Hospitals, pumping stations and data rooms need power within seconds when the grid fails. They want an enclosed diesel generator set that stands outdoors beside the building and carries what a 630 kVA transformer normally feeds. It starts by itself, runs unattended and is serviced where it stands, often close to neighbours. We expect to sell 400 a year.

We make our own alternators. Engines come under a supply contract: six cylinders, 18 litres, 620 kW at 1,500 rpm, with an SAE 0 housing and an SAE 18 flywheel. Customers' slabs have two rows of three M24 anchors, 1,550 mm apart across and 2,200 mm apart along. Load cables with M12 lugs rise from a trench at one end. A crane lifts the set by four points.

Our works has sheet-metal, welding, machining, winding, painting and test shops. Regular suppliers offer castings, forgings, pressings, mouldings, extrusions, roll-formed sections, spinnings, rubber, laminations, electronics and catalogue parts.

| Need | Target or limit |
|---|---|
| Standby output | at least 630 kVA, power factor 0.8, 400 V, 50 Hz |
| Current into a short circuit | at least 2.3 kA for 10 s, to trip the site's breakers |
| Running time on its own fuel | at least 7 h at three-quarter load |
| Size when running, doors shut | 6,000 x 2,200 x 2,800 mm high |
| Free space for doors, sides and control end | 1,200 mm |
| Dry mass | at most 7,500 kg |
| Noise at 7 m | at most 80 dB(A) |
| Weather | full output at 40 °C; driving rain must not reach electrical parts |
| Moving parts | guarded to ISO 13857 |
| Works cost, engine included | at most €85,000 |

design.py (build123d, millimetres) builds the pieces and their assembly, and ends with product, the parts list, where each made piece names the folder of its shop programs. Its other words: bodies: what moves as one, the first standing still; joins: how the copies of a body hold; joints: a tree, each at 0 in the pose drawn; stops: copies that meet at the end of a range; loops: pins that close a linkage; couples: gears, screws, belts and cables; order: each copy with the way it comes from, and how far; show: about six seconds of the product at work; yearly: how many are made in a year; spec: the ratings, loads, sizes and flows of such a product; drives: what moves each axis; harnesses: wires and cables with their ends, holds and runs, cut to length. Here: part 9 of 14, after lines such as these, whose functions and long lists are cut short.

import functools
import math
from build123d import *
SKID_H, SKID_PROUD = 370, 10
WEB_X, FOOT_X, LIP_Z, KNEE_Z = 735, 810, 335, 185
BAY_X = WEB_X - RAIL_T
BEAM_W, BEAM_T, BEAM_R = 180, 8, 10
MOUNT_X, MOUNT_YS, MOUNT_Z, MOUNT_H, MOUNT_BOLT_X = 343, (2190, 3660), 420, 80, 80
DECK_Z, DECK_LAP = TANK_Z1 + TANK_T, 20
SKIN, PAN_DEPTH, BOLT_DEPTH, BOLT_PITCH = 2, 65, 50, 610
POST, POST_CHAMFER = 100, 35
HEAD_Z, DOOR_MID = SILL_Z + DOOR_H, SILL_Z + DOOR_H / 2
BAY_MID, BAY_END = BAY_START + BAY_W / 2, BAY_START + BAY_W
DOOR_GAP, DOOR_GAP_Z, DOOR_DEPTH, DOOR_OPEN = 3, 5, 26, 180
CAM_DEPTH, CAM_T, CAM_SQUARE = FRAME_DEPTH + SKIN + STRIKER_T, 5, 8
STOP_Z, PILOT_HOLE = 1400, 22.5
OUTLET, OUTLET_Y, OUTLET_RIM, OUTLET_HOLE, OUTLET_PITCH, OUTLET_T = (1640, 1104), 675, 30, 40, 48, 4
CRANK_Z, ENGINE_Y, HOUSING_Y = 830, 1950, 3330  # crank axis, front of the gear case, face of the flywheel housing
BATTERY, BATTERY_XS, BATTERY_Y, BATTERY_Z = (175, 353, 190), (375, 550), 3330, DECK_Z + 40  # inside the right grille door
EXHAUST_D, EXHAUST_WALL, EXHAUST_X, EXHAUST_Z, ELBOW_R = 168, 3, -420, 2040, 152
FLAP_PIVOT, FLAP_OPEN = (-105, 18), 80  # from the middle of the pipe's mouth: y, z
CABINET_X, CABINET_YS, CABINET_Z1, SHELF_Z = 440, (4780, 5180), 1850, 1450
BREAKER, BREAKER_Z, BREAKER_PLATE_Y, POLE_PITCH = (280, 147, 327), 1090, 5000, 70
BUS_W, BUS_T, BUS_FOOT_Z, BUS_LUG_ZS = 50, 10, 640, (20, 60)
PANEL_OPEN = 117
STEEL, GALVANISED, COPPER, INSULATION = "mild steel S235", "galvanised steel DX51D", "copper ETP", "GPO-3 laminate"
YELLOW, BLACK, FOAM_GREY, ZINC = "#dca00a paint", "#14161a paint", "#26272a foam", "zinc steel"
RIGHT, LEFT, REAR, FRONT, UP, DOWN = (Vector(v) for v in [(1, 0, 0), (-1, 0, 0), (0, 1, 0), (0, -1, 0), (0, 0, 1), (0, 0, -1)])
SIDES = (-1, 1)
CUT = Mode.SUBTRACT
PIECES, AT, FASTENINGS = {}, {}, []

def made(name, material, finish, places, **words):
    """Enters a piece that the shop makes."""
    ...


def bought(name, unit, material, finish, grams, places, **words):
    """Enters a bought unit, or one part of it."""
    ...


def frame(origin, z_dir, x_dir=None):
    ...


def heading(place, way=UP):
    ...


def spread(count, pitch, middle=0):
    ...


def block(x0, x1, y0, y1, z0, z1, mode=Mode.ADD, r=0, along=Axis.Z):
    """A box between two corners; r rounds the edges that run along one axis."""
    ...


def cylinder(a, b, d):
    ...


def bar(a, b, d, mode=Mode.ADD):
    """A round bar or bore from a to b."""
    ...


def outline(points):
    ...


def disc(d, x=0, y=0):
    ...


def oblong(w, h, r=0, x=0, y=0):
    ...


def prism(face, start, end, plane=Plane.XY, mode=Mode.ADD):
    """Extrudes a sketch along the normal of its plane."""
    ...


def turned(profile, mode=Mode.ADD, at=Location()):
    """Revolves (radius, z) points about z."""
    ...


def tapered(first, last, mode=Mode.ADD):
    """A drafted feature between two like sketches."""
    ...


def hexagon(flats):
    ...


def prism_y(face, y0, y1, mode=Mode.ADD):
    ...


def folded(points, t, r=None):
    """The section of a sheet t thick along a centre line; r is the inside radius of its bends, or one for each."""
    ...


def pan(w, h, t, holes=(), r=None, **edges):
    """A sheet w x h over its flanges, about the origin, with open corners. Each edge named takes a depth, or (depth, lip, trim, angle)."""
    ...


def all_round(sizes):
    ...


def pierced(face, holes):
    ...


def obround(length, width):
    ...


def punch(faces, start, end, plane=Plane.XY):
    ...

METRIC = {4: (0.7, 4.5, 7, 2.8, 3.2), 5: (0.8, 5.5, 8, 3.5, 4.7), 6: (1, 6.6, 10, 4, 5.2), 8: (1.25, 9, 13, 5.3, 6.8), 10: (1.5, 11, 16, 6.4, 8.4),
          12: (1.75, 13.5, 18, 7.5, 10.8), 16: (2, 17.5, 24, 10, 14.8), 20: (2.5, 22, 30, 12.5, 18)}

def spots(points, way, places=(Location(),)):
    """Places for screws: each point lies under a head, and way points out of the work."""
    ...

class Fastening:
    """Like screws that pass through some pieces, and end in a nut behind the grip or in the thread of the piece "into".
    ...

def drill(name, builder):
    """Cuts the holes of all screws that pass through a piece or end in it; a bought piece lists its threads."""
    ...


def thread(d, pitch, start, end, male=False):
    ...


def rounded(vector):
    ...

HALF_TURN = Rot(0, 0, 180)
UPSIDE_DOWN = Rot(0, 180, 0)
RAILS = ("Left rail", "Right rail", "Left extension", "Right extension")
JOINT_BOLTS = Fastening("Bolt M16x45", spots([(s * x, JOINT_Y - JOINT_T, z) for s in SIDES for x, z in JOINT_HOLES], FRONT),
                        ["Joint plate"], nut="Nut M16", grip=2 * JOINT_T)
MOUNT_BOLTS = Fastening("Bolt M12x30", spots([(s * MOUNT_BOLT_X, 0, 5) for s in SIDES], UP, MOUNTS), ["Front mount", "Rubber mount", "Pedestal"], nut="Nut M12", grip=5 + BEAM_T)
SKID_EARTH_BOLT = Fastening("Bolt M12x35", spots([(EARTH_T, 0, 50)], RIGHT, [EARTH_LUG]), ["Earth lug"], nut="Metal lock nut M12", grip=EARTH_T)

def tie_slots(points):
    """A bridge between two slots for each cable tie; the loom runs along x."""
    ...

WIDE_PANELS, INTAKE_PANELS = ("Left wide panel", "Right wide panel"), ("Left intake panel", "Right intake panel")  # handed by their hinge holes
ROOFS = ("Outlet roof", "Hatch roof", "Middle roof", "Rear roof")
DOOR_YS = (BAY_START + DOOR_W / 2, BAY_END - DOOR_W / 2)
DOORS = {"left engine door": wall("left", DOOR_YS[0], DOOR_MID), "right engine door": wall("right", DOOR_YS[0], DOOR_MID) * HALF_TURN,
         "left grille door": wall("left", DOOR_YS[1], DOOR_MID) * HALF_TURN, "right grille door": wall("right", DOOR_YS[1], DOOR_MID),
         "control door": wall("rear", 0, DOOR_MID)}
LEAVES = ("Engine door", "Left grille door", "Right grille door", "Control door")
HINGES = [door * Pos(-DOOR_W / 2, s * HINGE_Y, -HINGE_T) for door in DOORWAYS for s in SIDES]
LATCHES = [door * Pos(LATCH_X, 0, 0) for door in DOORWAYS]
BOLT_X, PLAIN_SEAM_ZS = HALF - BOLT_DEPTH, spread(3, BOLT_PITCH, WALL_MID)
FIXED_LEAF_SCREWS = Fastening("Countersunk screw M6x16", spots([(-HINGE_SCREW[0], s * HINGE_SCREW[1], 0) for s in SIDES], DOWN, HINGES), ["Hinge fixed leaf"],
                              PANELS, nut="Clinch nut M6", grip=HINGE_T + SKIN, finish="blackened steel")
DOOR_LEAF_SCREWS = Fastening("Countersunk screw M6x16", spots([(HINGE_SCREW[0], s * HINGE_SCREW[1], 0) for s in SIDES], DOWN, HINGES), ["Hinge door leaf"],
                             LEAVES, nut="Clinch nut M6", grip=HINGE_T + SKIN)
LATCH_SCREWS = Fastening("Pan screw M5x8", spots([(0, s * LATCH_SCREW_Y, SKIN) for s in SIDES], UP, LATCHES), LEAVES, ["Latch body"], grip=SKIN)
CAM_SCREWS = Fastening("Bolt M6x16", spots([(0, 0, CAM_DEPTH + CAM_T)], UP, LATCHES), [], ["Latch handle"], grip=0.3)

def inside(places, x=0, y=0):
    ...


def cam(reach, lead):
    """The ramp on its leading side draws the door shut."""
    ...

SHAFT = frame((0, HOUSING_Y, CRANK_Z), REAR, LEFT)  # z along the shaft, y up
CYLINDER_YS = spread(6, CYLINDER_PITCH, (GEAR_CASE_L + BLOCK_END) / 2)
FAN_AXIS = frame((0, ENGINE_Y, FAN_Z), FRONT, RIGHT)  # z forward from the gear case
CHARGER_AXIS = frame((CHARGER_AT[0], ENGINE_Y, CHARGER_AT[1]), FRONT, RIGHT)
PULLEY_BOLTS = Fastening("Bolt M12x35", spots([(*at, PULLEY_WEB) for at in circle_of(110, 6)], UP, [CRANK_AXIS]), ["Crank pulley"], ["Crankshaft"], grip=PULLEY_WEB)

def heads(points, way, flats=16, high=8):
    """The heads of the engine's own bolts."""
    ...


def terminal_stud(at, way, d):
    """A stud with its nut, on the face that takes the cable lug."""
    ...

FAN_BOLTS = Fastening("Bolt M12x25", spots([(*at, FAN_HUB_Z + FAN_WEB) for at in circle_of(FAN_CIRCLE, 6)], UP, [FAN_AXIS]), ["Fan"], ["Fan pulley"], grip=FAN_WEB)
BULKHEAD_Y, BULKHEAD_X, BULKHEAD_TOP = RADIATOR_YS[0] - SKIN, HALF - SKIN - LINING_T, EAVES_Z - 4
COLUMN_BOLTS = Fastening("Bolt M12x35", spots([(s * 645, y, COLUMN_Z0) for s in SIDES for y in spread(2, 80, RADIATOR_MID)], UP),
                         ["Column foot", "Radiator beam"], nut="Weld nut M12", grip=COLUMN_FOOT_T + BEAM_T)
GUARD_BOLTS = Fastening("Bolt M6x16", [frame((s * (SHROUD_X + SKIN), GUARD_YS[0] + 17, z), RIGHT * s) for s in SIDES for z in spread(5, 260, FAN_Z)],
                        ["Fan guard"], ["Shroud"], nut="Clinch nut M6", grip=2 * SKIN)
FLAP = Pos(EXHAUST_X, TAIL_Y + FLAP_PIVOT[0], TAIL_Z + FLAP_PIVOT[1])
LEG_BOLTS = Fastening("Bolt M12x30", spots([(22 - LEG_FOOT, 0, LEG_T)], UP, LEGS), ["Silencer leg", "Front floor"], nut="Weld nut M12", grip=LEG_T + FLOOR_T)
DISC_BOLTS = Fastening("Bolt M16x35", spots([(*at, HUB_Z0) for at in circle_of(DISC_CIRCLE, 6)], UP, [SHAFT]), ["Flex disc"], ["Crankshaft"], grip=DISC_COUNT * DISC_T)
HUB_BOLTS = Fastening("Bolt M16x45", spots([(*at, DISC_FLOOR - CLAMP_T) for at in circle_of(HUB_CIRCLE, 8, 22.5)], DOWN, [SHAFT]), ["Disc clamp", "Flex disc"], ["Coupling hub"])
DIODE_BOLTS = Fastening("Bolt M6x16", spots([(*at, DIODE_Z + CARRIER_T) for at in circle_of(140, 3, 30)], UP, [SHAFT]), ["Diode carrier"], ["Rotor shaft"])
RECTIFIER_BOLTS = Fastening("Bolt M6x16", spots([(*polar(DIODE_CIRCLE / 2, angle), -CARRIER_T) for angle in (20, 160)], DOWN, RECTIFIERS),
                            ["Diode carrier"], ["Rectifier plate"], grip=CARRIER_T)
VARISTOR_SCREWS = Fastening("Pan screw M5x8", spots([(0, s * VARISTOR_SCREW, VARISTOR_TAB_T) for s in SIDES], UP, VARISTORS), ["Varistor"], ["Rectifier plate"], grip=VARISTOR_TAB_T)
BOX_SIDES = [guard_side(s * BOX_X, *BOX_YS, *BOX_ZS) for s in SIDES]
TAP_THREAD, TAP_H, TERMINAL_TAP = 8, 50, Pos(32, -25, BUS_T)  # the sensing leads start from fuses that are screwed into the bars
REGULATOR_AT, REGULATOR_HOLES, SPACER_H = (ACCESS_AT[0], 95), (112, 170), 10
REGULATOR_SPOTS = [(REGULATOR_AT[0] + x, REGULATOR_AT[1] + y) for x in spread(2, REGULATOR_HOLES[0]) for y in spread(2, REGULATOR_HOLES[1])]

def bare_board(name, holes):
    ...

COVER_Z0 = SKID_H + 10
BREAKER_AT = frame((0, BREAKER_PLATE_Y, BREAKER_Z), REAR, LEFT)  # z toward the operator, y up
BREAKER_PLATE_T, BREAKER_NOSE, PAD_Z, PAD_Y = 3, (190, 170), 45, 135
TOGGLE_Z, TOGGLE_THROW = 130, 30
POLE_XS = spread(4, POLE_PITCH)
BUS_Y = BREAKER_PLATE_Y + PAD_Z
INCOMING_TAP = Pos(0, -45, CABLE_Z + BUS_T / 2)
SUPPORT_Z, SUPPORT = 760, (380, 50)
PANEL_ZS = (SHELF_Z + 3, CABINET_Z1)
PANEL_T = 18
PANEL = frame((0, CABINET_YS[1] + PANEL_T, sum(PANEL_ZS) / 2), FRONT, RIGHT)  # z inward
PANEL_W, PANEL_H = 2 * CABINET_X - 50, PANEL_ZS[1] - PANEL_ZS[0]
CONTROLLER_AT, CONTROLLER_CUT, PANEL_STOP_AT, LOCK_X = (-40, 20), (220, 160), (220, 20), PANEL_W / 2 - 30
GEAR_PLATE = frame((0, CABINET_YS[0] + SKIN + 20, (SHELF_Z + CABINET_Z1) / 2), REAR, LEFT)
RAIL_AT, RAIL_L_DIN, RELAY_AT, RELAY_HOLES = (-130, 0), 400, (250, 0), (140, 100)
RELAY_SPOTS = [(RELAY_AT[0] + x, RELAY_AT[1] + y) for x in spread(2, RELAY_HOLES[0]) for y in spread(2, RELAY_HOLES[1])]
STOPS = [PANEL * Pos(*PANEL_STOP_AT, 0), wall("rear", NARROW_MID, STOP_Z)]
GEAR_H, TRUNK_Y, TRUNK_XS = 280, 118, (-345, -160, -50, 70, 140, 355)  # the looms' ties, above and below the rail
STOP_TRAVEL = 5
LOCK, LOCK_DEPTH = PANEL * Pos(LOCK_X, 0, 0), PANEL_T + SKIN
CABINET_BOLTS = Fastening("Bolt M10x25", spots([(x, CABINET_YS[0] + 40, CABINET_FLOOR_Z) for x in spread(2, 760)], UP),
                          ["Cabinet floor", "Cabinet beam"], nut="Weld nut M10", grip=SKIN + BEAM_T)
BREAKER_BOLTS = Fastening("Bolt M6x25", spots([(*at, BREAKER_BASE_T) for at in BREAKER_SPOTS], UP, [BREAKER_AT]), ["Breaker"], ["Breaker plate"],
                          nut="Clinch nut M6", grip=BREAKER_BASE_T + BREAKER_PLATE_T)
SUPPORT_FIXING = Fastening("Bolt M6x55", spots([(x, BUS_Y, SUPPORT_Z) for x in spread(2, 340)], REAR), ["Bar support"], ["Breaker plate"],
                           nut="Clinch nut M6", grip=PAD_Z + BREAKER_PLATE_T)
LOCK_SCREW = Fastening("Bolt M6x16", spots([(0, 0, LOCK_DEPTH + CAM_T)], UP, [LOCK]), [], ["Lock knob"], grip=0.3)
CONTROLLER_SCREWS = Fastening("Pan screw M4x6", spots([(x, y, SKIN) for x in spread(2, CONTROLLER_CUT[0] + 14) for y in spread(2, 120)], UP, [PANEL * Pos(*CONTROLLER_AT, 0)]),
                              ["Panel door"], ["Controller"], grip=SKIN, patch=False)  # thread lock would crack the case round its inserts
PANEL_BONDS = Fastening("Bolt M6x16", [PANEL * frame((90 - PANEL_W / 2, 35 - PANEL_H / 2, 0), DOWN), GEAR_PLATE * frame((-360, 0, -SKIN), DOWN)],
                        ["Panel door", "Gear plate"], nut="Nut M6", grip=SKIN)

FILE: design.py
@bought("Fused tap", "fused voltage tap for busbars, stud M8, fuse 6 A 500 V 70 kA", "PA6 V0", "#4b4f54 plastic", 30,
        [phase * tap for name, tap in (("Terminal bar", TERMINAL_TAP), ("Incoming bar", INCOMING_TAP)) for phase in AT[name][1:]],
        threads=[thread(TAP_THREAD, METRIC[TAP_THREAD][0], (0, 0, 0), (0, 0, -BUS_T), male=True)])
def make_fused_tap():
    with BuildPart() as part:
        prism(disc(TAP_THREAD), -BUS_T, 0)
        prism(hexagon(19), 0, 8)
        prism(disc(18), 8, TAP_H)
    return part.part


@made("Outgoing bar", COPPER, "tin", [Pos(x, BUS_Y, BUS_FOOT_Z) for x in POLE_XS])
def make_outgoing_bar():
    with BuildPart() as part:
        block(-BUS_W / 2, BUS_W / 2, 0, BUS_T, 0, BREAKER_Z - PAD_Y + 15 - BUS_FOOT_Z)
        add([cylinder((0, 0, z), (0, BUS_T, z), METRIC[12][1]) for z in BUS_LUG_ZS], mode=CUT)  # bar end 50, for M12 lugs
        drill("Outgoing bar", part)
    return part.part


@made("Bar support", INSULATION, "#9c3a28 plastic", [Pos(0, BREAKER_PLATE_Y, SUPPORT_Z)])
def make_bar_support():
    with BuildPart() as part:
        block(-SUPPORT[0] / 2, SUPPORT[0] / 2, 0, PAD_Z, -SUPPORT[1] / 2, SUPPORT[1] / 2)
        drill("Bar support", part)
    return part.part


@bought("Current transformer", "current transformer 1250/5 A, window 52 x 12, with bar clamp", "PC V0", "#4b4f54 plastic", 420,
        [Pos(x, BUS_Y + BUS_T / 2, z) for x, z in zip(POLE_XS[1:], (830, 880, 830))])
def make_current_transformer():
    with BuildPart() as part:
        prism(pierced(oblong(80, 70, 6, y=4), [oblong(BUS_W + 2, BUS_T + 2)]), -20, 20)
        for s in SIDES:
            bar((0, s * BUS_T / 2, 0), (0, s * (BUS_T / 2 + 2), 0), 12)
    return part.part


@made("Breaker cover", GALVANISED, YELLOW, [frame((0, CABINET_YS[1], (COVER_Z0 + SHELF_Z) / 2), REAR, LEFT)])
def make_breaker_cover():
    """All its screws lie in the doorway; the folded edges stiffen the part behind the sill."""
    middle = (COVER_Z0 + SHELF_Z) / 2
    with BuildPart() as part:
        pan(2 * CABINET_X + 3 * SKIN, SHELF_Z - COVER_Z0, SKIN, [oblong(BREAKER_NOSE[0] + 2, BREAKER_NOSE[1] + 2, 6, y=BREAKER_Z - middle)], left=-22, right=-22)
        drill("Breaker cover", part)
    return part.part


# ---- Control panel
PANEL_HINGE_UNIT, LOCK_UNIT = "weld-on pin hinge 60 x 12", "quarter-turn lock 22 mm with wing knob"
PANEL_HINGES = [Pos(-PANEL_W / 2 - 6.5, CABINET_YS[1] + PANEL_T - 4, z) for z in spread(2, 260, sum(PANEL_ZS) / 2)]


@made("Gear plate", GALVANISED, ZINC, [GEAR_PLATE * UPSIDE_DOWN])
def make_gear_plate():
    with BuildPart() as part:
        pan(760, GEAR_H, SKIN, tie_slots([(-x, s * TRUNK_Y) for x in TRUNK_XS for s in SIDES]), bottom=(20, -22), top=(20, -22))
        drill("Gear plate", part)
    return part.part


@bought("Hat rail", "DIN rail 35 x 7.5, 400 long", GALVANISED, ZINC, 130, [GEAR_PLATE * Pos(*RAIL_AT, 0)])
def make_hat_rail():
    half = [(17.5, 7.5), (12.5, 7.5), (12.5, 1), (0, 1), (0, 0), (13.5, 0), (13.5, 6.5), (17.5, 6.5)]
    with BuildPart() as part:
        for s in SIDES:
            prism(outline([(s * y, z) for y, z in half]), -RAIL_L_DIN / 2, RAIL_L_DIN / 2, Plane.YZ)
        drill("Hat rail", part)
    return part.part


def on_hat_rail(xs):
    return [AT["Hat rail"][0] * Pos(x, 0, 7.5) for x in xs]


MODULE, BREAKER_POLES = 18, {"Sensing breaker": 3, "Supply breaker": 2, "Miniature breaker": 1}
POLE_PLACES = [(name, x) for name, poles in BREAKER_POLES.items() for x in spread(poles, MODULE)]
RAIL_DEVICES = {**{name: (poles * MODULE - 0.2, 86, 68) for name, poles in BREAKER_POLES.items()}, "Battery charger": (136, 120, 66), "Rail terminal": (74, 56, 46)}


def rail_device(name):
    """A modular housing on a DIN foot."""
    width, height, depth = RAIL_DEVICES[name]
    side = [(22.5, depth), (22.5, 44), (height / 2, 44), (height / 2, -5), (17.8, -5), (16.5, -2), (16.5, -1.15), (17.65, -1.15), (17.65, 0)]
    with BuildPart() as part:
        prism(outline(side + [(-y, z) for y, z in side[::-1]]), -width / 2, width / 2, Plane.YZ)
    return part.part


@bought("Sensing breaker", "miniature circuit breaker C2, three poles, 15 kA", "PA6 V0", "#d8d8d2 plastic", 345, on_hat_rail([-142]))
def make_sensing_breaker():
    return rail_device("Sensing breaker")


@bought("Supply breaker", "miniature circuit breaker C6, two poles", "PA6 V0", "#d8d8d2 plastic", 230, on_hat_rail([-97]))
def make_supply_breaker():
    return rail_device("Supply breaker")


@bought("Miniature breaker", "miniature circuit breaker C6, 17.8 wide", "PA6 V0", "#d8d8d2 plastic", 115, on_hat_rail([-70]))
def make_miniature_breaker():
    return rail_device("Miniature breaker")


@bought("Battery charger", "battery charger 230 V to 24 V 5 A, rail mounted", "PC V0", "#2c2f33 plastic", 600, on_hat_rail([15]))
def make_battery_charger():
    return rail_device("Battery charger")


@bought("Rail terminal", "terminal block 800 V, 12 ways of 4 mm2, rail mounted; ways 1 to 4 with shorting slides for current transformers", "PA6 V0", "#9a9c9a plastic", 130, on_hat_rail([130]))
def make_rail_terminal():
    return rail_device("Rail terminal")


@bought("Board spacer", "hexagon spacer M4 x 10, female", "brass C360", "brass", 3,
        [BOX_SIDES[1] * Pos(*at, SKIN) for at in REGULATOR_SPOTS] + [GEAR_PLATE * Pos(*at, 0) for at in RELAY_SPOTS], threads=[thread(4, 0.7, (0, 0, 0), (0, 0, SPACER_H))])
def make_board_spacer():
    with BuildPart() as part:
        prism(pierced(hexagon(7), [disc(4)]), 0, SPACER_H)
    return part.part


@made("Relay board", "FR4", "green", [GEAR_PLATE * Pos(*RELAY_AT, SPACER_H)])
def make_relay_board():
    return bare_board("Relay board", RELAY_HOLES)


@made("Panel door", GALVANISED, YELLOW, [PANEL])
def make_panel_door():
    holes = [oblong(*CONTROLLER_CUT, 2, *CONTROLLER_AT), disc(PILOT_HOLE, *PANEL_STOP_AT), disc(PILOT_HOLE, LOCK_X)]
    with BuildPart() as part:
        pan(PANEL_W, PANEL_H, SKIN, holes, **all_round(PANEL_T))
        drill("Panel door", part)
    return part.part


BRIDGE_SPAN, BRIDGE_H, BRIDGE_W = 50, 16, 16


@made("Tie bridge", GALVANISED, YELLOW, [PANEL * Pos(-260, 60, SKIN)])
def make_tie_bridge():
    """Takes the loom's pull as the door swings."""
    half = [(BRIDGE_SPAN / 2 + 20, SKIN / 2), (BRIDGE_SPAN / 2, SKIN / 2), (BRIDGE_SPAN / 2, BRIDGE_H - SKIN / 2)]
    with BuildPart() as part:
        prism(folded(half + [(-y, z) for y, z in half[::-1]], SKIN), -BRIDGE_W / 2, BRIDGE_W / 2, Plane.YZ)
    return part.part


@bought("Panel hinge pin", PANEL_HINGE_UNIT, STEEL, YELLOW, 40, PANEL_HINGES)
def make_panel_hinge_pin():
    with BuildPart() as part:
        prism(disc(12), -30, 0)
        block(-14, 6, 4 - PANEL_T, 8 - PANEL_T, -30, 0)
        block(-6, -2, 4 - PANEL_T, 0, -30, 0)
        prism(disc(6), 0, 22)
    return part.part


@bought("Panel hinge socket", PANEL_HINGE_UNIT, STEEL, YELLOW, 25, PANEL_HINGES)
def make_panel_hinge_socket():
    with BuildPart() as part:
        prism(disc(12), 0, 30)
        block(0, 6.5, -6, 0, 0, 30)
        prism(disc(6.1), 0, 23, mode=CUT)
    return part.part


BUSH_THREAD = [thread(22, 1.5, (0, 0, 0), (0, 0, 14), male=True)]
BUSH_NUT_THREAD = [thread(22, 1.5, (0, 0, 0), (0, 0, 6))]


def panel_bush(bezel, behind):
    """A 22 mm device, with its bezel in front of the sheet."""
    turned([(0, -6), (bezel / 2 - 2, -6), (bezel / 2, -4), (bezel / 2, 0), (11, 0), (11, behind), (0, behind)])


@bought("Lock body", LOCK_UNIT, "zinc", "black paint", 45, [LOCK], threads=BUSH_THREAD)
def make_lock_body():
    with BuildPart() as part:
        panel_bush(28, LOCK_DEPTH - 0.2)
        prism(disc(12.1), -6, 30, mode=CUT)
    return part.part


@bought("Lock knob", LOCK_UNIT, "zinc", "black paint", 40, [LOCK])
def make_lock_knob():
    with BuildPart() as part:
        prism(disc(12), -6.2, LOCK_DEPTH)
        prism(oblong(14, 36, 4), -24, -6.2)
        prism(oblong(CAM_SQUARE, CAM_SQUARE), LOCK_DEPTH, LOCK_DEPTH + CAM_T - 0.3)
        drill("Lock knob", part)
    return part.part


@bought("Lock nut", "thin nut M22x1.5", STEEL, ZINC, 12, [LOCK * Pos(0, 0, SKIN)], threads=BUSH_NUT_THREAD)
def make_lock_nut():
    with BuildPart() as part:
        prism(pierced(hexagon(27), [disc(22)]), 0, 6)
    return part.part


@bought("Lock cam", "ramped latch cam 45 mm, square 8", STEEL, ZINC, 28, [LOCK * Pos(0, 0, LOCK_DEPTH)])
def make_lock_cam():
    return cam(45, 14)


CONTROLLER_DEPTH = 43


@bought("Controller", "generating set controller 24 V 8 W, with display and keys", "PC-ABS V0", "#1d1f22 plastic", 800, [PANEL * Pos(*CONTROLLER_AT, 0)])
def make_controller():
    with BuildPart() as part:
        prism(oblong(245, 184, 12), -8, 0)
        prism(oblong(CONTROLLER_CUT[0] - 1, CONTROLLER_CUT[1] - 1, 3), 0, CONTROLLER_DEPTH)
        prism(oblong(95, 55, 3, y=30), -8, -7, mode=CUT)
        for x in spread(6, 36):
            prism(disc(22, x, -55), -9.5, -8)
        drill("Controller", part)
    return part.part


STOP_UNIT = "emergency stop button 22 mm, 40 mm head, latching"
CONTACT_DEPTH = 46


@bought("Stop body", STOP_UNIT, "PA6 V0", "#e0c010 plastic", 40, STOPS, threads=BUSH_THREAD)
def make_stop_body():
    with BuildPart() as part:
        panel_bush(60, 14)
        prism(disc(14.1), -6, 12, mode=CUT)
    return part.part


@bought("Stop contacts", "contact block with ring nut M22, two break contacts 6 A", "PA6 V0", "#4b4f54 plastic", 35, inside(STOPS), threads=BUSH_NUT_THREAD)
def make_stop_contacts():
    with BuildPart() as part:
        prism(oblong(30, 40, 3), 0, CONTACT_DEPTH)
        prism(disc(22), 0, 14, mode=CUT)
    return part.part


@bought("Stop button", STOP_UNIT, "PA6 V0", "#c0281e plastic", 20, STOPS)
def make_stop_button():
    under = -6 - STOP_TRAVEL
    with BuildPart() as part:
        turned([(0, under - 13), (12, under - 12), (20, under - 7), (20, under), (7, under), (7, 4), (0, 4)])
    return part.part


# ---- Batteries
BATTERY_MID, BATTERY_SPAN = sum(BATTERY_XS) / 2, BATTERY_XS[1] - BATTERY_XS[0] + BATTERY[0]
STRAP_T, STRAP_W, STRAP_FOOT, STAND_LIP = 3, 80, 45, 20
BATTERY_PAD_T, BATTERY_PAD_GAP = 15, 10  # free, and squeezed
STAND = (BATTERY_SPAN + 2 * STRAP_T, BATTERY[1] + 112)
STRAP_BOLTS = Fastening("Bolt M10x16", spots([(BATTERY_MID, BATTERY_Y + s * (BATTERY[1] / 2 + 28), BATTERY_Z + STRAP_T) for s in SIDES], UP),
                        ["Battery strap", "Battery stand"], nut="Weld nut M10", grip=2 * STRAP_T)


@made("Battery stand", STEEL, BLACK, [Pos(BATTERY_MID, BATTERY_Y, BATTERY_Z) * UPSIDE_DOWN])
def make_battery_stand():
    with BuildPart() as part:
        pan(*STAND, STRAP_T, left=-STAND_LIP, right=-STAND_LIP, bottom=BATTERY_Z - DECK_Z, top=BATTERY_Z - DECK_Z)
        drill("Battery stand", part)
    return part.part


POST_FEET, POST_H = {"Minus clamp": 17.9, "Plus clamp": 19.5}, 17  # battery posts - and +, taper 1 in 9
BATTERY_POSTS = [Pos(BATTERY[0] / 2 - 32, -s * (BATTERY[1] / 2 - 32), BATTERY[2] - 20) for s in SIDES]
CLAMP_STUD = Vector(45, 0, 15)


def battery_post(foot):
    return [(0, 0), (foot / 2, 0), (foot / 2 - POST_H / 18, POST_H), (0, POST_H)]


@bought("Battery", "lead-acid starter battery 12 V 110 Ah, 353 x 175 x 190, plus on the left", "PP", "black plastic", 26000,
        [Pos(x, BATTERY_Y, BATTERY_Z) * turn for x, turn in zip(BATTERY_XS, (HALF_TURN, Location()))])
def make_battery():
    """The two stand back to back, so that the ends of the 24 V string are further apart than a spanner is long."""
    w, length, h = BATTERY
    with BuildPart() as part:
        prism(oblong(w, length, 8), 0, h)
        fillet(part.edges().group_by(Axis.Z)[-1] + part.edges().group_by(Axis.Z)[0], 4)
        for s, foot, post in zip(SIDES[::-1], POST_FEET.values(), BATTERY_POSTS):
            block(w / 2 - 65, w / 2, s * (length / 2 - 65), s * length / 2, h - 20, h, CUT)
            turned(battery_post(foot), at=post)
    return part.part


def post_clamp(name):
    with BuildPart() as part:
        prism(oblong(82, 26, 12, x=17), 1, CLAMP_STUD.Z)
        turned(battery_post(POST_FEET[name]), CUT)
        block(-25, 0, -1.5, 1.5, 0, POST_H, CUT)
        bar((-16, -16, 8), (-16, 13, 8), 6)
        heads([(-16, 12, 8)], REAR, 10, 5)
        terminal_stud(CLAMP_STUD, UP, 10)
    return part.part


@bought("Minus clamp", "battery post clamp, minus, with stud M10", "brass CW617N", "tin", 130, [battery * BATTERY_POSTS[0] * Rot(0, 0, 90) for battery in AT["Battery"]])
def make_minus_clamp():
    return post_clamp("Minus clamp")


@bought("Plus clamp", "battery post clamp, plus, with stud M10", "brass CW617N", "tin", 130, [battery * BATTERY_POSTS[1] * Rot(0, 0, -90) for battery in AT["Battery"]])
def make_plus_clamp():
    return post_clamp("Plus clamp")


@bought("Clamp cover", "push-on cover for a battery post clamp", "rubber EPDM", "black rubber", 18, AT["Minus clamp"][1:] + AT["Plus clamp"])
def make_clamp_cover():
    """Over each clamp that is live against the frame."""
    with BuildPart() as part:
        block(-29, 65, -22, 22, 6, 33, r=6)
        block(-27, 63, -20, 20, 6, 31, CUT, r=4)
        block(30, 58, -22, 22, 6, 31, CUT)  # the cable leaves to either side
        for s in SIDES:
            block(10, 25, s * 12.7, s * 21, 6, 31)  # ribs that grip the clamp
    return part.part


ISOLATOR_UNIT = "battery isolator 24 V 300 A, 1500 A for 10 s, with padlock eye"
ISOLATOR_H, ISOLATOR_DEPTH, TRIP_X, TRIP_BODY = 150, 48, 80, (20, 36, 40)
ISOLATOR = frame((805, 3260, SKID_H + ISOLATOR_H), DOWN, REAR)  # the knob looks up, just behind the sill of the doorway
ISOLATOR_STUDS = [Vector(x, 0, ISOLATOR_DEPTH) for x in spread(2, 36)]
ISOLATOR_BOLTS = Fastening("Bolt M6x16", spots([(x, 0, 0) for x in spread(2, 76)], DOWN, [ISOLATOR]), ["Isolator plate"], ["Isolator"], grip=STRAP_T)


@made("Isolator plate", STEEL, BLACK, [ISOLATOR])
def make_isolator_plate():
    with BuildPart() as part:
        pan(232, 90, STRAP_T, left=ISOLATOR_H, right=ISOLATOR_H)
        punch([Pos(0, -30) * Rot(0, 0, 90) * obround(86, 26), *(oblong(*TRIP_BODY[:2], x=s * TRIP_X) for s in SIDES)], 0, STRAP_T)
        drill("Isolator plate", part)
    return part.part


@bought("Isolator", ISOLATOR_UNIT, "PA6-GF30 V0", "black plastic", 380, [ISOLATOR])
def make_isolator():
    with BuildPart() as part:
        prism(oblong(96, 50, 12), STRAP_T, 24)
        prism(disc(66), STRAP_T, ISOLATOR_DEPTH)
        prism(disc(25), -6, STRAP_T)
        prism(disc(12.1), -6, 20, mode=CUT)
        for at in ISOLATOR_STUDS:
            terminal_stud(at, UP, 10)
        drill("Isolator", part)
    return part.part


@bought("Isolator knob", ISOLATOR_UNIT, "PA6-GF30 V0", "#c0281e plastic", 40, [ISOLATOR])
def make_isolator_knob():
    with BuildPart() as part:
        prism(disc(12), -7, 19.8)
        prism(disc(44), -12, -6.2)
        prism(oblong(12, 60, 5), -30, -12)
        bar((-6, 20, -21), (6, 20, -21), 8, CUT)
    return part.part


def thermal_breaker():
    w, h, depth = TRIP_BODY
    with BuildPart() as part:
        prism(oblong(w - 0.2, h - 0.2), 0, depth)
        prism(oblong(w + 5, h + 5, 2), -3, 0)
        prism(disc(9), -10, -3)
        tapered(Pos(0, 0, STRAP_T) * oblong(8, h + 1), Pos(0, 0, STRAP_T + 8) * oblong(8, h - 1))
    return part.part


@bought("Control breaker", "thermal circuit breaker 15 A 28 V, snap-in, with tabs 6.3", "PA6 V0", "black plastic", 30, [ISOLATOR * Pos(TRIP_X, 0, 0)])
def make_control_breaker():
    return thermal_breaker()


@bought("Charge breaker", "thermal circuit breaker 10 A 28 V, snap-in, with tabs 6.3", "PA6 V0", "black plastic", 30, [ISOLATOR * Pos(-TRIP_X, 0, 0)])
def make_charge_breaker():
    """Guards the mains charger's wire at its battery end."""
    return thermal_breaker()


CLIP_BORE, CLIP_WALL, CLIP_W, CLIP_TAB_T, CLIP_SCREW, CLIP_Z, CABLE_POST = 23, 3, 20, 2, 24, 505, (50, 6)
CLIP_R = CLIP_BORE / 2 + CLIP_WALL
# The clips of the series link and of the starter's plus and minus cables: x along the cable, y up, z away from the post
CLIPS = [frame((x, y, CLIP_Z), out, UP.cross(out)) for x, y, out in ((BATTERY_MID, MOUNT_YS[1] - BEAM_W / 2 - CABLE_POST[1], FRONT), (BAY_X - CABLE_POST[1], 3000, LEFT), (412, 3030, LEFT))]
CLIP_BOLTS = Fastening("Bolt M6x16", spots([(0, CLIP_SCREW, CLIP_TAB_T)], UP, CLIPS), ["Cable clip"], ["Cable post"], grip=CLIP_TAB_T)


@made("Cable post", STEEL, BLACK, CLIPS)
def make_cable_post():
    with BuildPart() as part:
        block(-CABLE_POST[0] / 2, CABLE_POST[0] / 2, DECK_Z - CLIP_Z, CLIP_SCREW + 13, -CABLE_POST[1], 0)
        drill("Cable post", part)
    return part.part


@bought("Cable clip", "rubber-lined P-clip DIN 3016, 23 mm", STEEL, ZINC, 25, CLIPS)
def make_cable_clip():
    """Band and lining are drawn as one solid"""
    with BuildPart() as part:
        block(-CLIP_W / 2, CLIP_W / 2, 0, CLIP_SCREW + 9, 0, CLIP_TAB_T)
        prism(pierced(disc(2 * CLIP_R, 0, CLIP_R), [disc(CLIP_BORE, 0, CLIP_R)]), -CLIP_W / 2, CLIP_W / 2, Plane.YZ)
        drill("Cable clip", part)
    return part.part


@made("Battery pad", "foam", FOAM_GREY, [Pos(BATTERY_MID, BATTERY_Y, BATTERY_Z + BATTERY[2] + BATTERY_PAD_GAP - BATTERY_PAD_T)])
def make_battery_pad():
    """Presses the batteries down, whose height scatters by some millimetres."""
    with BuildPart() as part:
        prism(oblong(STRAP_W, BATTERY[1] - 10), 0, BATTERY_PAD_T)
    return part.part


@made("Battery strap", STEEL, ZINC, [Pos(BATTERY_MID, BATTERY_Y, BATTERY_Z) * Rot(0, 0, 90)])
def make_battery_strap():
    x, mid = BATTERY[1] / 2 + STRAP_T / 2, STRAP_T / 2
    right = [(x + STRAP_FOOT, mid), (x, mid), (x, BATTERY[2] + BATTERY_PAD_GAP + mid)]
    with BuildPart() as part:
        prism_y(folded(right + [(-u, v) for u, v in right[::-1]], STRAP_T), -STRAP_W / 2, STRAP_W / 2)
        drill("Battery strap", part)
    return part.part


# =====================================================================================================================
# What moves
# =====================================================================================================================
def copies(*names):
    return [f"{name}-{k + 1}" for name in names for k in range(len(AT[name]))]


def some(name, *numbers):
    return [f"{name}-{k}" for k in numbers]


def place_of(copy):
    name, _, k = copy.rpartition("-")
    return AT[name][int(k) - 1]


def share(items, k, count):
    """One of so many equal parts of a list."""
    return items[k * len(items) // count:(k + 1) * len(items) // count]


def hardware(*fastenings, part=(0, 1)):
    return [copy for fastening in fastenings for row in (fastening.screws, fastening.nuts) for copy in share(row, *part)]


def joint(name, kind, place, on="frame", axis=UP, **words):
    return {"name": name, "type": kind, "on": on, "moves": name, "at": rounded(place.position), "axis": rounded(heading(place, axis)), **words}


DOOR_SKINS = copies(*LEAVES)
DOOR_LININGS = copies("Door lining", "Grille door lining", "Control door lining")
DOOR_BAFFLES, DOOR_WINDOWS = [[], [], ["Door baffle-1"], ["Door baffle-2"], []], [[], [], [], [], copies("Window gasket", "Window pane")]
CYLINDERS = range(1, len(CYLINDER_YS) + 1)

BODIES = {
    "frame": [],
    "rotor": copies("Crankshaft", "Crank pulley", "Flex disc", "Disc clamp", "Coupling hub", "Hub key", "Rotor shaft", "Rotor fan", "Rotor core", "Field coil", "Damper bar",
                    "Reverse field coil", "Pole liner", "Pole collar", "Wedge liner", "Coil wedge", "Coil support bar", "Damper plate",
                    "Exciter armature", "Armature winding", "Diode carrier", "Rectifier plate", "Diode", "Varistor", "Main bearing inner")
    + hardware(PULLEY_BOLTS, DISC_BOLTS, HUB_BOLTS, DIODE_BOLTS, RECTIFIER_BOLTS, VARISTOR_SCREWS),
    **{f"rod {k}": some("Connecting rod", k) for k in CYLINDERS},
    **{f"piston {k}": some("Piston", k) for k in CYLINDERS},
    "fan": copies("Fan", "Fan pulley", "Fan bearing outer") + hardware(FAN_BOLTS),
    "charger": copies("Charging pulley"),
    "rain flap": copies("Flap arm", "Flap disc"),
    "panel door": copies("Panel door", "Tie bridge", "Panel hinge socket", "Lock body", "Lock nut", "Controller") + ["Stop body-1", "Stop contacts-1"]
    + hardware(CONTROLLER_SCREWS) + hardware(PANEL_BONDS, part=(0, 2)),
    "panel lock": copies("Lock knob", "Lock cam") + hardware(LOCK_SCREW),
    "panel stop": ["Stop button-1"],
    "outer stop": ["Stop button-2"],
    "breaker": copies("Breaker toggle"),
    "isolator": copies("Isolator knob"),
}
JOINTS = [
    joint("rotor", "hinge", SHAFT),
    *[joint(f"rod {k}", "hinge", place, "rotor", REAR) for k, place in zip(CYLINDERS, AT["Connecting rod"])],
    *[joint(f"piston {k}", "slide", place) for k, place in zip(CYLINDERS, AT["Piston"])],
    joint("fan", "hinge", FAN_AXIS, axis=DOWN),
    joint("charger", "hinge", CHARGER_AXIS, axis=DOWN),
    joint("rain flap", "hinge", FLAP, axis=RIGHT, range=[0, FLAP_OPEN], holds_by="load"),
    joint("panel door", "hinge", PANEL_HINGES[0], range=[0, PANEL_OPEN], lifts_off=True, after={"control door latch": 90, "control door": DOOR_OPEN, "panel lock": 90}),
    joint("panel lock", "hinge", LOCK, "panel door", range=[0, 90], holds_by=["Lock body-1", "Lock knob-1"]),
    *[joint(name, "slide", place, on, range=[0, STOP_TRAVEL], holds_by=[f"Stop body-{k}", f"Stop button-{k}"])
      for k, name, place, on in zip((1, 2), ("panel stop", "outer stop"), STOPS, ("panel door", "frame"))],
    joint("breaker", "hinge", BREAKER_AT * Pos(0, 0, TOGGLE_Z), axis=LEFT, range=[0, TOGGLE_THROW], holds_by=["Breaker-1", "Breaker toggle-1"]),
    joint("isolator", "hinge", ISOLATOR, range=[0, 90], holds_by=["Isolator-1", "Isolator knob-1"]),
]
for k, (door, doorway) in enumerate(DOORS.items()):
    own = (k, len(DOORS))
    BODIES[door] = [DOOR_SKINS[k], DOOR_LININGS[k], *DOOR_BAFFLES[k], *DOOR_WINDOWS[k], f"Door rim-{k + 1}", f"Latch body-{k + 1}",
                    *share(copies("Hinge door leaf"), *own), *hardware(DOOR_LEAF_SCREWS, LATCH_SCREWS, part=own)]
    BODIES[f"{door} latch"] = [f"Latch handle-{k + 1}", f"Latch cam-{k + 1}", *hardware(CAM_SCREWS, part=own)]
    JOINTS += [joint(door, "hinge", HINGES[2 * k], axis=REAR, range=[0, DOOR_OPEN], after={f"{door} latch": 90}),
               joint(f"{door} latch", "hinge", LATCHES[k], door, range=[0, 90], holds_by=[f"Latch body-{k + 1}", f"Latch handle-{k + 1}"])]

END_STOPS = [{"joint": "rain flap", "at": 0, "between": ["Flap disc-1", "Tail pipe-1"]}, {"joint": "rain flap", "at": FLAP_OPEN, "between": ["Flap arm-1", "Flap fork-1"]},
             *[{"joint": "breaker", "at": at, "between": ["Breaker toggle-1", "Breaker-1"]} for at in (0, TOGGLE_THROW)]]
WRIST_PINS = [{"between": [f"rod {k}", f"piston {k}"], "at": rounded(place.position), "axis": rounded(REAR)} for k, place in zip(CYLINDERS, AT["Piston"])]
BELT_DRIVES = [{"follows": "fan", "drive": "rotor", "between": ["Fan pulley-1", "Crank pulley-1"], "belt": "Fan belt-1"},
               {"follows": "charger", "drive": "rotor", "between": ["Charging pulley-1", "Crank pulley-1"], "belt": "Charge belt-1"}]
SHOW = [{"move": {f"{door} latch": 90 for door in DOORS}, "seconds": 0.5},
        {"move": dict.fromkeys(DOORS, 150), "seconds": 1.5},
        {"move": {"rotor": 360, "rain flap": 70}, "seconds": 1},
        {"move": {"rotor": 720, "breaker": TOGGLE_THROW}, "seconds": 0.6, "steady": True},
        {"move": {"rotor": 2520}, "seconds": 3, "steady": True}]


# =====================================================================================================================
# Joins
# =====================================================================================================================
def joined(how, firsts, seconds):
    """Deals the first copies out evenly to the second ones."""
    return [[first, second, how] for k, second in enumerate(seconds) for first in share(firsts, k, len(seconds))]


def joined_to_all(how, firsts, seconds):
    return [[first, second, how] for first in firsts for second in seconds]


MAIN_RAILS, EXTENSIONS = copies(*RAILS[:2]), copies(*RAILS[2:])
PIPES = copies("Hot charge pipe", "Cold charge pipe", "Top coolant pipe", "Low coolant pipe")
SLEEVES, HOSE_CLAMPS, BEADS = (copies(f"Charge {kind}", f"Coolant {kind}") for kind in ("sleeve", "clamp", "bead"))


def cleat_beam(cleat):
    """The sill or header that carries a cleat."""
    x, y, z = place_of(cleat).position
    kind = "sill" if z < DOOR_MID else "header"
    return f"Rear {kind}-1" if y > BAY_END else f"Side {kind}-{1 + (x > 0)}"


WOUND_ON = {"Stator winding": "Stator core", "Pole liner": "Rotor core", "Armature winding": "Exciter armature", "Exciter field coil": "Exciter field core"}
FIELD_COILS = [coil for pair in zip(copies("Field coil"), copies("Reverse field coil")) for coil in pair]  # round the rotor: north, south, north, south
EXHAUST_RUNS = [["Exhaust pipe-1", "Exhaust elbow-2", "Bellows cuff-2", "Bellows-1", "Bellows cuff-1", "Exhaust flange-1"],  # from the crossover to the engine,
                ["Bellows cuff-4", "Long bellows-1", "Bellows cuff-3", "Exhaust elbow-1", "Exhaust flange-3"]]  # and to the silencer
JACKETS = copies("Exhaust jacket", "Crossover jacket", "Bellows jacket", "Silencer jacket")
HINGE_POSTS = copies(*WIDE_PANELS, *INTAKE_PANELS, "Rear panel")  # the panel that each door hangs on

JOINS = [
    # Skid and tank: MIG fillets, unbroken round the tank and the drip tray
    *joined_to_all("weld", copies("Tank floor", "Tank baffle", "Middle baffle", "Tank lid", "Mount beam", "Radiator beam", "Cabinet beam", "Rear member", "Rear floor"), MAIN_RAILS),
    *joined_to_all("weld", copies("Front member", "Front floor"), EXTENSIONS),
    *[pair for name in ("End plate", "Joint plate") for pair in joined("weld", copies(name), EXTENSIONS + MAIN_RAILS)],
    *joined("weld", copies("Lifting plate"), 2 * MAIN_RAILS),
    *joined("weld", copies("Tank baffle", "Middle baffle", "Tank lid"), ["Tank floor-1"]),
    *joined("weld", some("Tank boss", 1, 2, 3, 4) + copies("Mount beam", "Radiator beam", "Cabinet beam", "Filler neck", "Earth lug", "Battery stand"), ["Tank lid-1"]),
    *joined("weld", copies("Cable post"), ["Mount beam-2", "Right rail-1", "Tank lid-1"]),
    *joined("weld", some("Tank boss", 5, 6, 7) + copies("Drain tail"), ["Left rail-1"]), ["Tank boss-8", "Right rail-1", "weld"],
    *joined("weld", copies("Pedestal"), copies("Mount beam")),
    *joined_to_all("weld", ["Cable tray-1"], ["Mount beam-2", "Cabinet beam-1", "Right rail-1"]), ["Isolator plate-1", "Right rail-1", "weld"],
    # Projection-welded and clinched nuts
    *[[nut, host, "weld"] for bolts, host in ((COLUMN_BOLTS, "Radiator beam-1"), (CABINET_BOLTS, "Cabinet beam-1"), (LEG_BOLTS, "Front floor-1"),
                                              (STRAP_BOLTS, "Battery stand-1")) for nut in bolts.nuts],
    *joined("press", FIXED_LEAF_SCREWS.nuts, HINGE_POSTS), *joined("press", DOOR_LEAF_SCREWS.nuts, DOOR_SKINS), *joined("press", GUARD_BOLTS.nuts, ["Shroud-1"]),
    *joined("press", BREAKER_BOLTS.nuts + SUPPORT_FIXING.nuts, ["Breaker plate-1"]),
    # Canopy: spot and stitch welds; linings and seals are self-adhesive, and the roof strips are bedded in polyurethane
    *joined("weld", copies("Panel stiffener", "Intake duct"), copies(*WIDE_PANELS, *INTAKE_PANELS)),
    *[[cleat, cleat_beam(cleat), "weld"] for cleat in copies("Frame cleat")],
    *joined_to_all("weld", copies("Outlet bar"), ["Outlet roof-1", "Outlet trimmer-1"]), ["Outlet trimmer-1", "Outlet roof-1", "weld"],
    ["Tail collar-1", "Outlet grille-1", "weld"],
    *joined("weld", copies("Door rim"), DOOR_SKINS), *joined("weld", copies("Door baffle"), DOOR_SKINS[2:4]),
    *joined("glue", copies("Wide lining"), 2 * copies(*WIDE_PANELS)),
    *joined("glue", copies("Splitter lining", "Intake lining", "Duct lining", "Beam lining", "Pillar lining", "Front lining", "Rear lining", "Roof wool slab", "Roof lining", "Door seal"),
            copies("Outlet splitter", *INTAKE_PANELS, "Intake duct", "Side sill", "Side header", "Pillar", "Front panel", "Rear panel", "Stop panel", *ROOFS[1:], "Door frame")),
    *joined("glue", DOOR_LININGS, DOOR_SKINS), ["Window gasket-1", "Control door-1", "glue"], ["Window pane-1", "Window gasket-1", "glue"],
    *joined("glue", 2 * copies("Roof joint strip"), copies(*ROOFS[:-1], *ROOFS[1:])),
    # Engine fittings and cooling pack
    ["Fan spindle-1", "Fan spindle plate-1", "weld"], *joined("press", copies("Fan bearing outer"), ["Fan pulley-1"]),
    *joined("clamp", HOSE_CLAMPS, SLEEVES), *joined("press", SLEEVES, PIPES), *joined("weld", copies("Pipe boss"), PIPES[:2]), *joined("weld", BEADS, PIPES),
    *joined("clamp", copies("Intake clamp"), ["Intake hose-1"]), *joined_to_all("press", ["Intake hose-1"], ["Turbocharger-1", "Air cleaner-1"]),
    *joined("weld", copies("Column foot"), copies("Radiator column")), ["Charge guard back-1", "Charge guard-1", "weld"],
    ["Charge guard lip-1", "Charge guard-1", "weld"],
    # Exhaust: gas-tight MIG seams; the stainless cuffs are TIG welded with 309L filler
    *joined("weld", copies("Silencer bottom", "Silencer baffle", "Silencer partition", "Silencer top", "Silencer leg"), ["Silencer shell-1"]),
    *joined("weld", copies("Inlet tube", "Tail pipe"), ["Silencer top-1"]), ["Exhaust flange-2", "Inlet tube-1", "weld"],
    ["Flap fork-1", "Tail pipe-1", "weld"], ["Flap disc-1", "Flap arm-1", "weld"],
    *[[a, b, "weld"] for row in EXHAUST_RUNS for a, b in zip(row, row[1:])], [*copies("Crossover half"), "weld"],
    *joined_to_all("weld", [row[0] for row in EXHAUST_RUNS], copies("Crossover half")),
    *joined("tie", JACKETS, ["Exhaust pipe-1", "Crossover half-2", "Exhaust elbow-1", "Silencer shell-1"]),

    # Alternator: a welded frame, shrunk seats, and torch-brazed dampers
    *joined("weld", copies("Front ring", "Rear ring", "Foot gusset", "Box saddle", "Box rear"), ["Barrel-1"]),
    *joined("weld", copies("Foot gusset"), copies("Foot plate")), *joined("weld", copies("Foot web"), copies("Foot plate")), ["Earth tab-1", "Foot gusset-4", "weld"],
    *joined_to_all("weld", copies("Terminal rail"), copies("Box front", "Box rear")), ["Drip hood-1", "Outlet band-1", "weld"],
    ["Stator core-1", "Barrel-1", "press"], *joined("press", copies("Stator pin"), ["Stator core-1"]), *joined("weld", copies("Stator pin"), ["Barrel-1"]),
    *joined("clamp", copies("Outlet band"), ["Adaptor-1"]),
    ["Exciter field core-1", "End shield-1", "press"],
    *joined("press", copies("Coupling hub", "Rotor fan", "Rotor core", "Exciter armature", "Main bearing inner"), ["Rotor shaft-1"]),
    *[pair for k in range(4) for pair in joined_to_all("solder", share(copies("Damper bar"), k, 4), share(copies("Damper plate"), k, 4))],
    *[pair for winding, iron in WOUND_ON.items() for pair in joined("glue", copies(winding), copies(iron))],
    *joined("glue", copies("Pole collar", "Coil wedge", "Coil support bar"), ["Rotor core-1"]),
    *joined("glue", FIELD_COILS, copies("Pole liner")), *joined("glue", copies("Wedge liner"), copies("Coil wedge")),
    # Cabinet and batteries
    *joined("weld", copies("Cabinet floor", "Cabinet shelf", "Breaker plate", "Cable riser", "Panel hinge pin"), ["Cabinet shell-1"]),
    *joined("weld", copies("Tie bridge", "Panel hinge socket"), ["Panel door-1"]),
    *joined("snap", copies("Loom grommet", "Slit grommet"), copies("Cabinet shell", "Cabinet shelf", "Charge guard back")),
    *joined("snap", copies(*RAIL_DEVICES), ["Hat rail-1"]), *joined("snap", copies("Control breaker", "Charge breaker"), ["Isolator plate-1"]),
    *joined("clamp", copies("Current transformer"), copies("Outgoing bar")[1:]),
    *joined("clamp", copies("Minus clamp", "Plus clamp"), 2 * copies("Battery")), ["Battery pad-1", "Battery strap-1", "glue"],
    *joined("clamp", copies("Clamp cover"), copies("Minus clamp", "Plus clamp")[1:]),
]


# =====================================================================================================================
# Order of assembly
# =====================================================================================================================
def put(names, *moves):
    """One step. The moves lead from its place outward."""
    names = [names] if isinstance(names, str) else list(names)
    way = {"path": [rounded(move) for move in moves]} if len(moves) > 1 else {"from": rounded(moves[0].normalized()), "travel": round(moves[0].length)} if moves else {}
    return [{"put": names, **way}] if names else []


def each(names, *moves):
    return [step for name in names for step in put(name, *moves)]


def by_way(names, moves_of):
    """Copies that come the same way go in together. moves_of gives the moves for a copy's place."""
    ways = {}
    for name in names:
        ways.setdefault(tuple(tuple(rounded(move)) for move in moves_of(place_of(name))), []).append(name)
    return [step for moves, alike in ways.items() for step in put(alike, *map(Vector, moves))]


def axially(names, travel, way=UP):
    """Each copy comes along one of its own axes."""
    return by_way(names, lambda place: [heading(place, way) * travel])


def outboard(travel):
    return lambda place: [RIGHT * math.copysign(travel, place.position.X)]


def radially(travel):
    return lambda place: [Vector(place.position.X, 0, place.position.Z - CRANK_Z).normalized() * travel]


def under_rail(place):
    """Out of the web, and past the rail's lip and foot."""
    return [heading(place) * 30, UP * (KNEE_Z - place.position.Z), heading(place) * 300]


def past_exhaust(place):
    return [RIGHT * math.copysign(150, place.position.X - EXHAUST_X), UP * 700]


def off_wall(place):
    x, y, _ = place.position
    return LEFT * math.copysign(1, x) if round(abs(x)) == BOLT_X else REAR if y < POST else FRONT


def up_the_wall(place):
    return [off_wall(place) * 35, UP * 1900]


def from_foot(place):
    """The way out of the roofless canopy, round ducts and splitter."""
    y = place.position.Y
    if not off_wall(place).X or BULKHEAD_Y < y < BAY_END:
        return up_the_wall(place)
    return [off_wall(place) * 120, REAR * ((OUTLET_Y if y < BULKHEAD_Y else DOOR_YS[1]) - y), UP * 1900]


def from_eaves(place):
    """The way out through the roof's outlet, or through a doorway."""
    (x, y, _), inward = place.position, off_wall(place)
    if y < BULKHEAD_Y:
        return [inward * 120, UP * 300]
    return [inward * (120 if inward.X else 35), DOWN * 50, REAR * (DOOR_YS[1] - y) if inward.X else LEFT * x, DOWN * (210 + 18 * heading(place).Z), inward * -300]


def fasten(bolts, part=(0, 1), then=(), nut_then=()):
    """The screws, and then the loose nuts. then: the further way out of a pocket."""
    def way_out(travel, more):
        return lambda place: [heading(place) * travel, *(more(place) if callable(more) else more)]

    loose = share(bolts.nuts, *part) if bolts.loose_nuts else []
    return by_way(share(bolts.screws, *part), way_out(bolts.length + 3, then)) + by_way(loose, way_out(bolts.length - bolts.grip + 3, nut_then))


def in_place(names, how="wound"):
    return [{"put": [name], "in_place": how} for name in names]


def aside(name, steps, *moves):
    """A sub-assembly, and the step that brings it in."""
    return [{"group": name, "steps": steps}, *put(f"@{name}", *moves)]


def with_nuts(host, nuts):
    return put(host) + axially(nuts, 100)


def lined(panel, foam):
    return put(panel) + axially([foam], 100)


def skid_order():
    lid = put("Tank lid-1") + put(some("Tank boss", 1, 2, 3, 4) + ["Filler neck-1"], UP * 50)
    extension = [*with_nuts("Front floor-1", LEG_BOLTS.nuts), *put("Left extension-1", LEFT * 300), *put("Right extension-1", RIGHT * 300),
                 *put("Front member-1", FRONT * 400), *put(some("End plate", 1, 2), FRONT * 50), *put(some("Joint plate", 1, 2), REAR * 50)]
    return [
        *put("Tank floor-1"), *put(copies("Tank baffle", "Middle baffle"), UP * 300), *put("Left rail-1", LEFT * 300), *put("Right rail-1", RIGHT * 300),
        *put(some("Lifting plate", 1, 2), FRONT * 800), *put(some("Lifting plate", 3, 4), REAR * 1700), *by_way(some("Tank boss", 5, 6, 7, 8), under_rail),
        *aside("tank lid", lid, UP * 150), *put(copies("Drain tail"), UP * 120),
        *aside("radiator beam", with_nuts("Radiator beam-1", COLUMN_BOLTS.nuts), UP * 150), *aside("cabinet beam", with_nuts("Cabinet beam-1", CABINET_BOLTS.nuts), UP * 150),
        *aside("battery stand", with_nuts("Battery stand-1", STRAP_BOLTS.nuts), UP * 150),
        *put(copies("Mount beam", "Rear floor", "Earth lug", "Isolator plate"), UP * 300), *put(copies("Pedestal", "Cable tray", "Cable post"), UP * 300),
        *put("Rear member-1", REAR * 400), *put(some("End plate", 3, 4), REAR * 50), *put(some("Joint plate", 3, 4), FRONT * 50),
        *aside("extension", extension, FRONT * 200), *fasten(JOINT_BOLTS, then=outboard(300), nut_then=outboard(300)),
        *put(copies("Front mount", "Rubber mount") + some("Cable clip", 2, 3), UP * 150), *fasten(MOUNT_BOLTS), *fasten(SKID_EARTH_BOLT),
        *fasten(CLIP_BOLTS, (1, 3)), *fasten(CLIP_BOLTS, (2, 3)),
        *put(copies("Filler cap", "Level sender", "Tank breather", "Dip tube"), UP * 400), *by_way(copies("Drain plug"), under_rail),
    ]
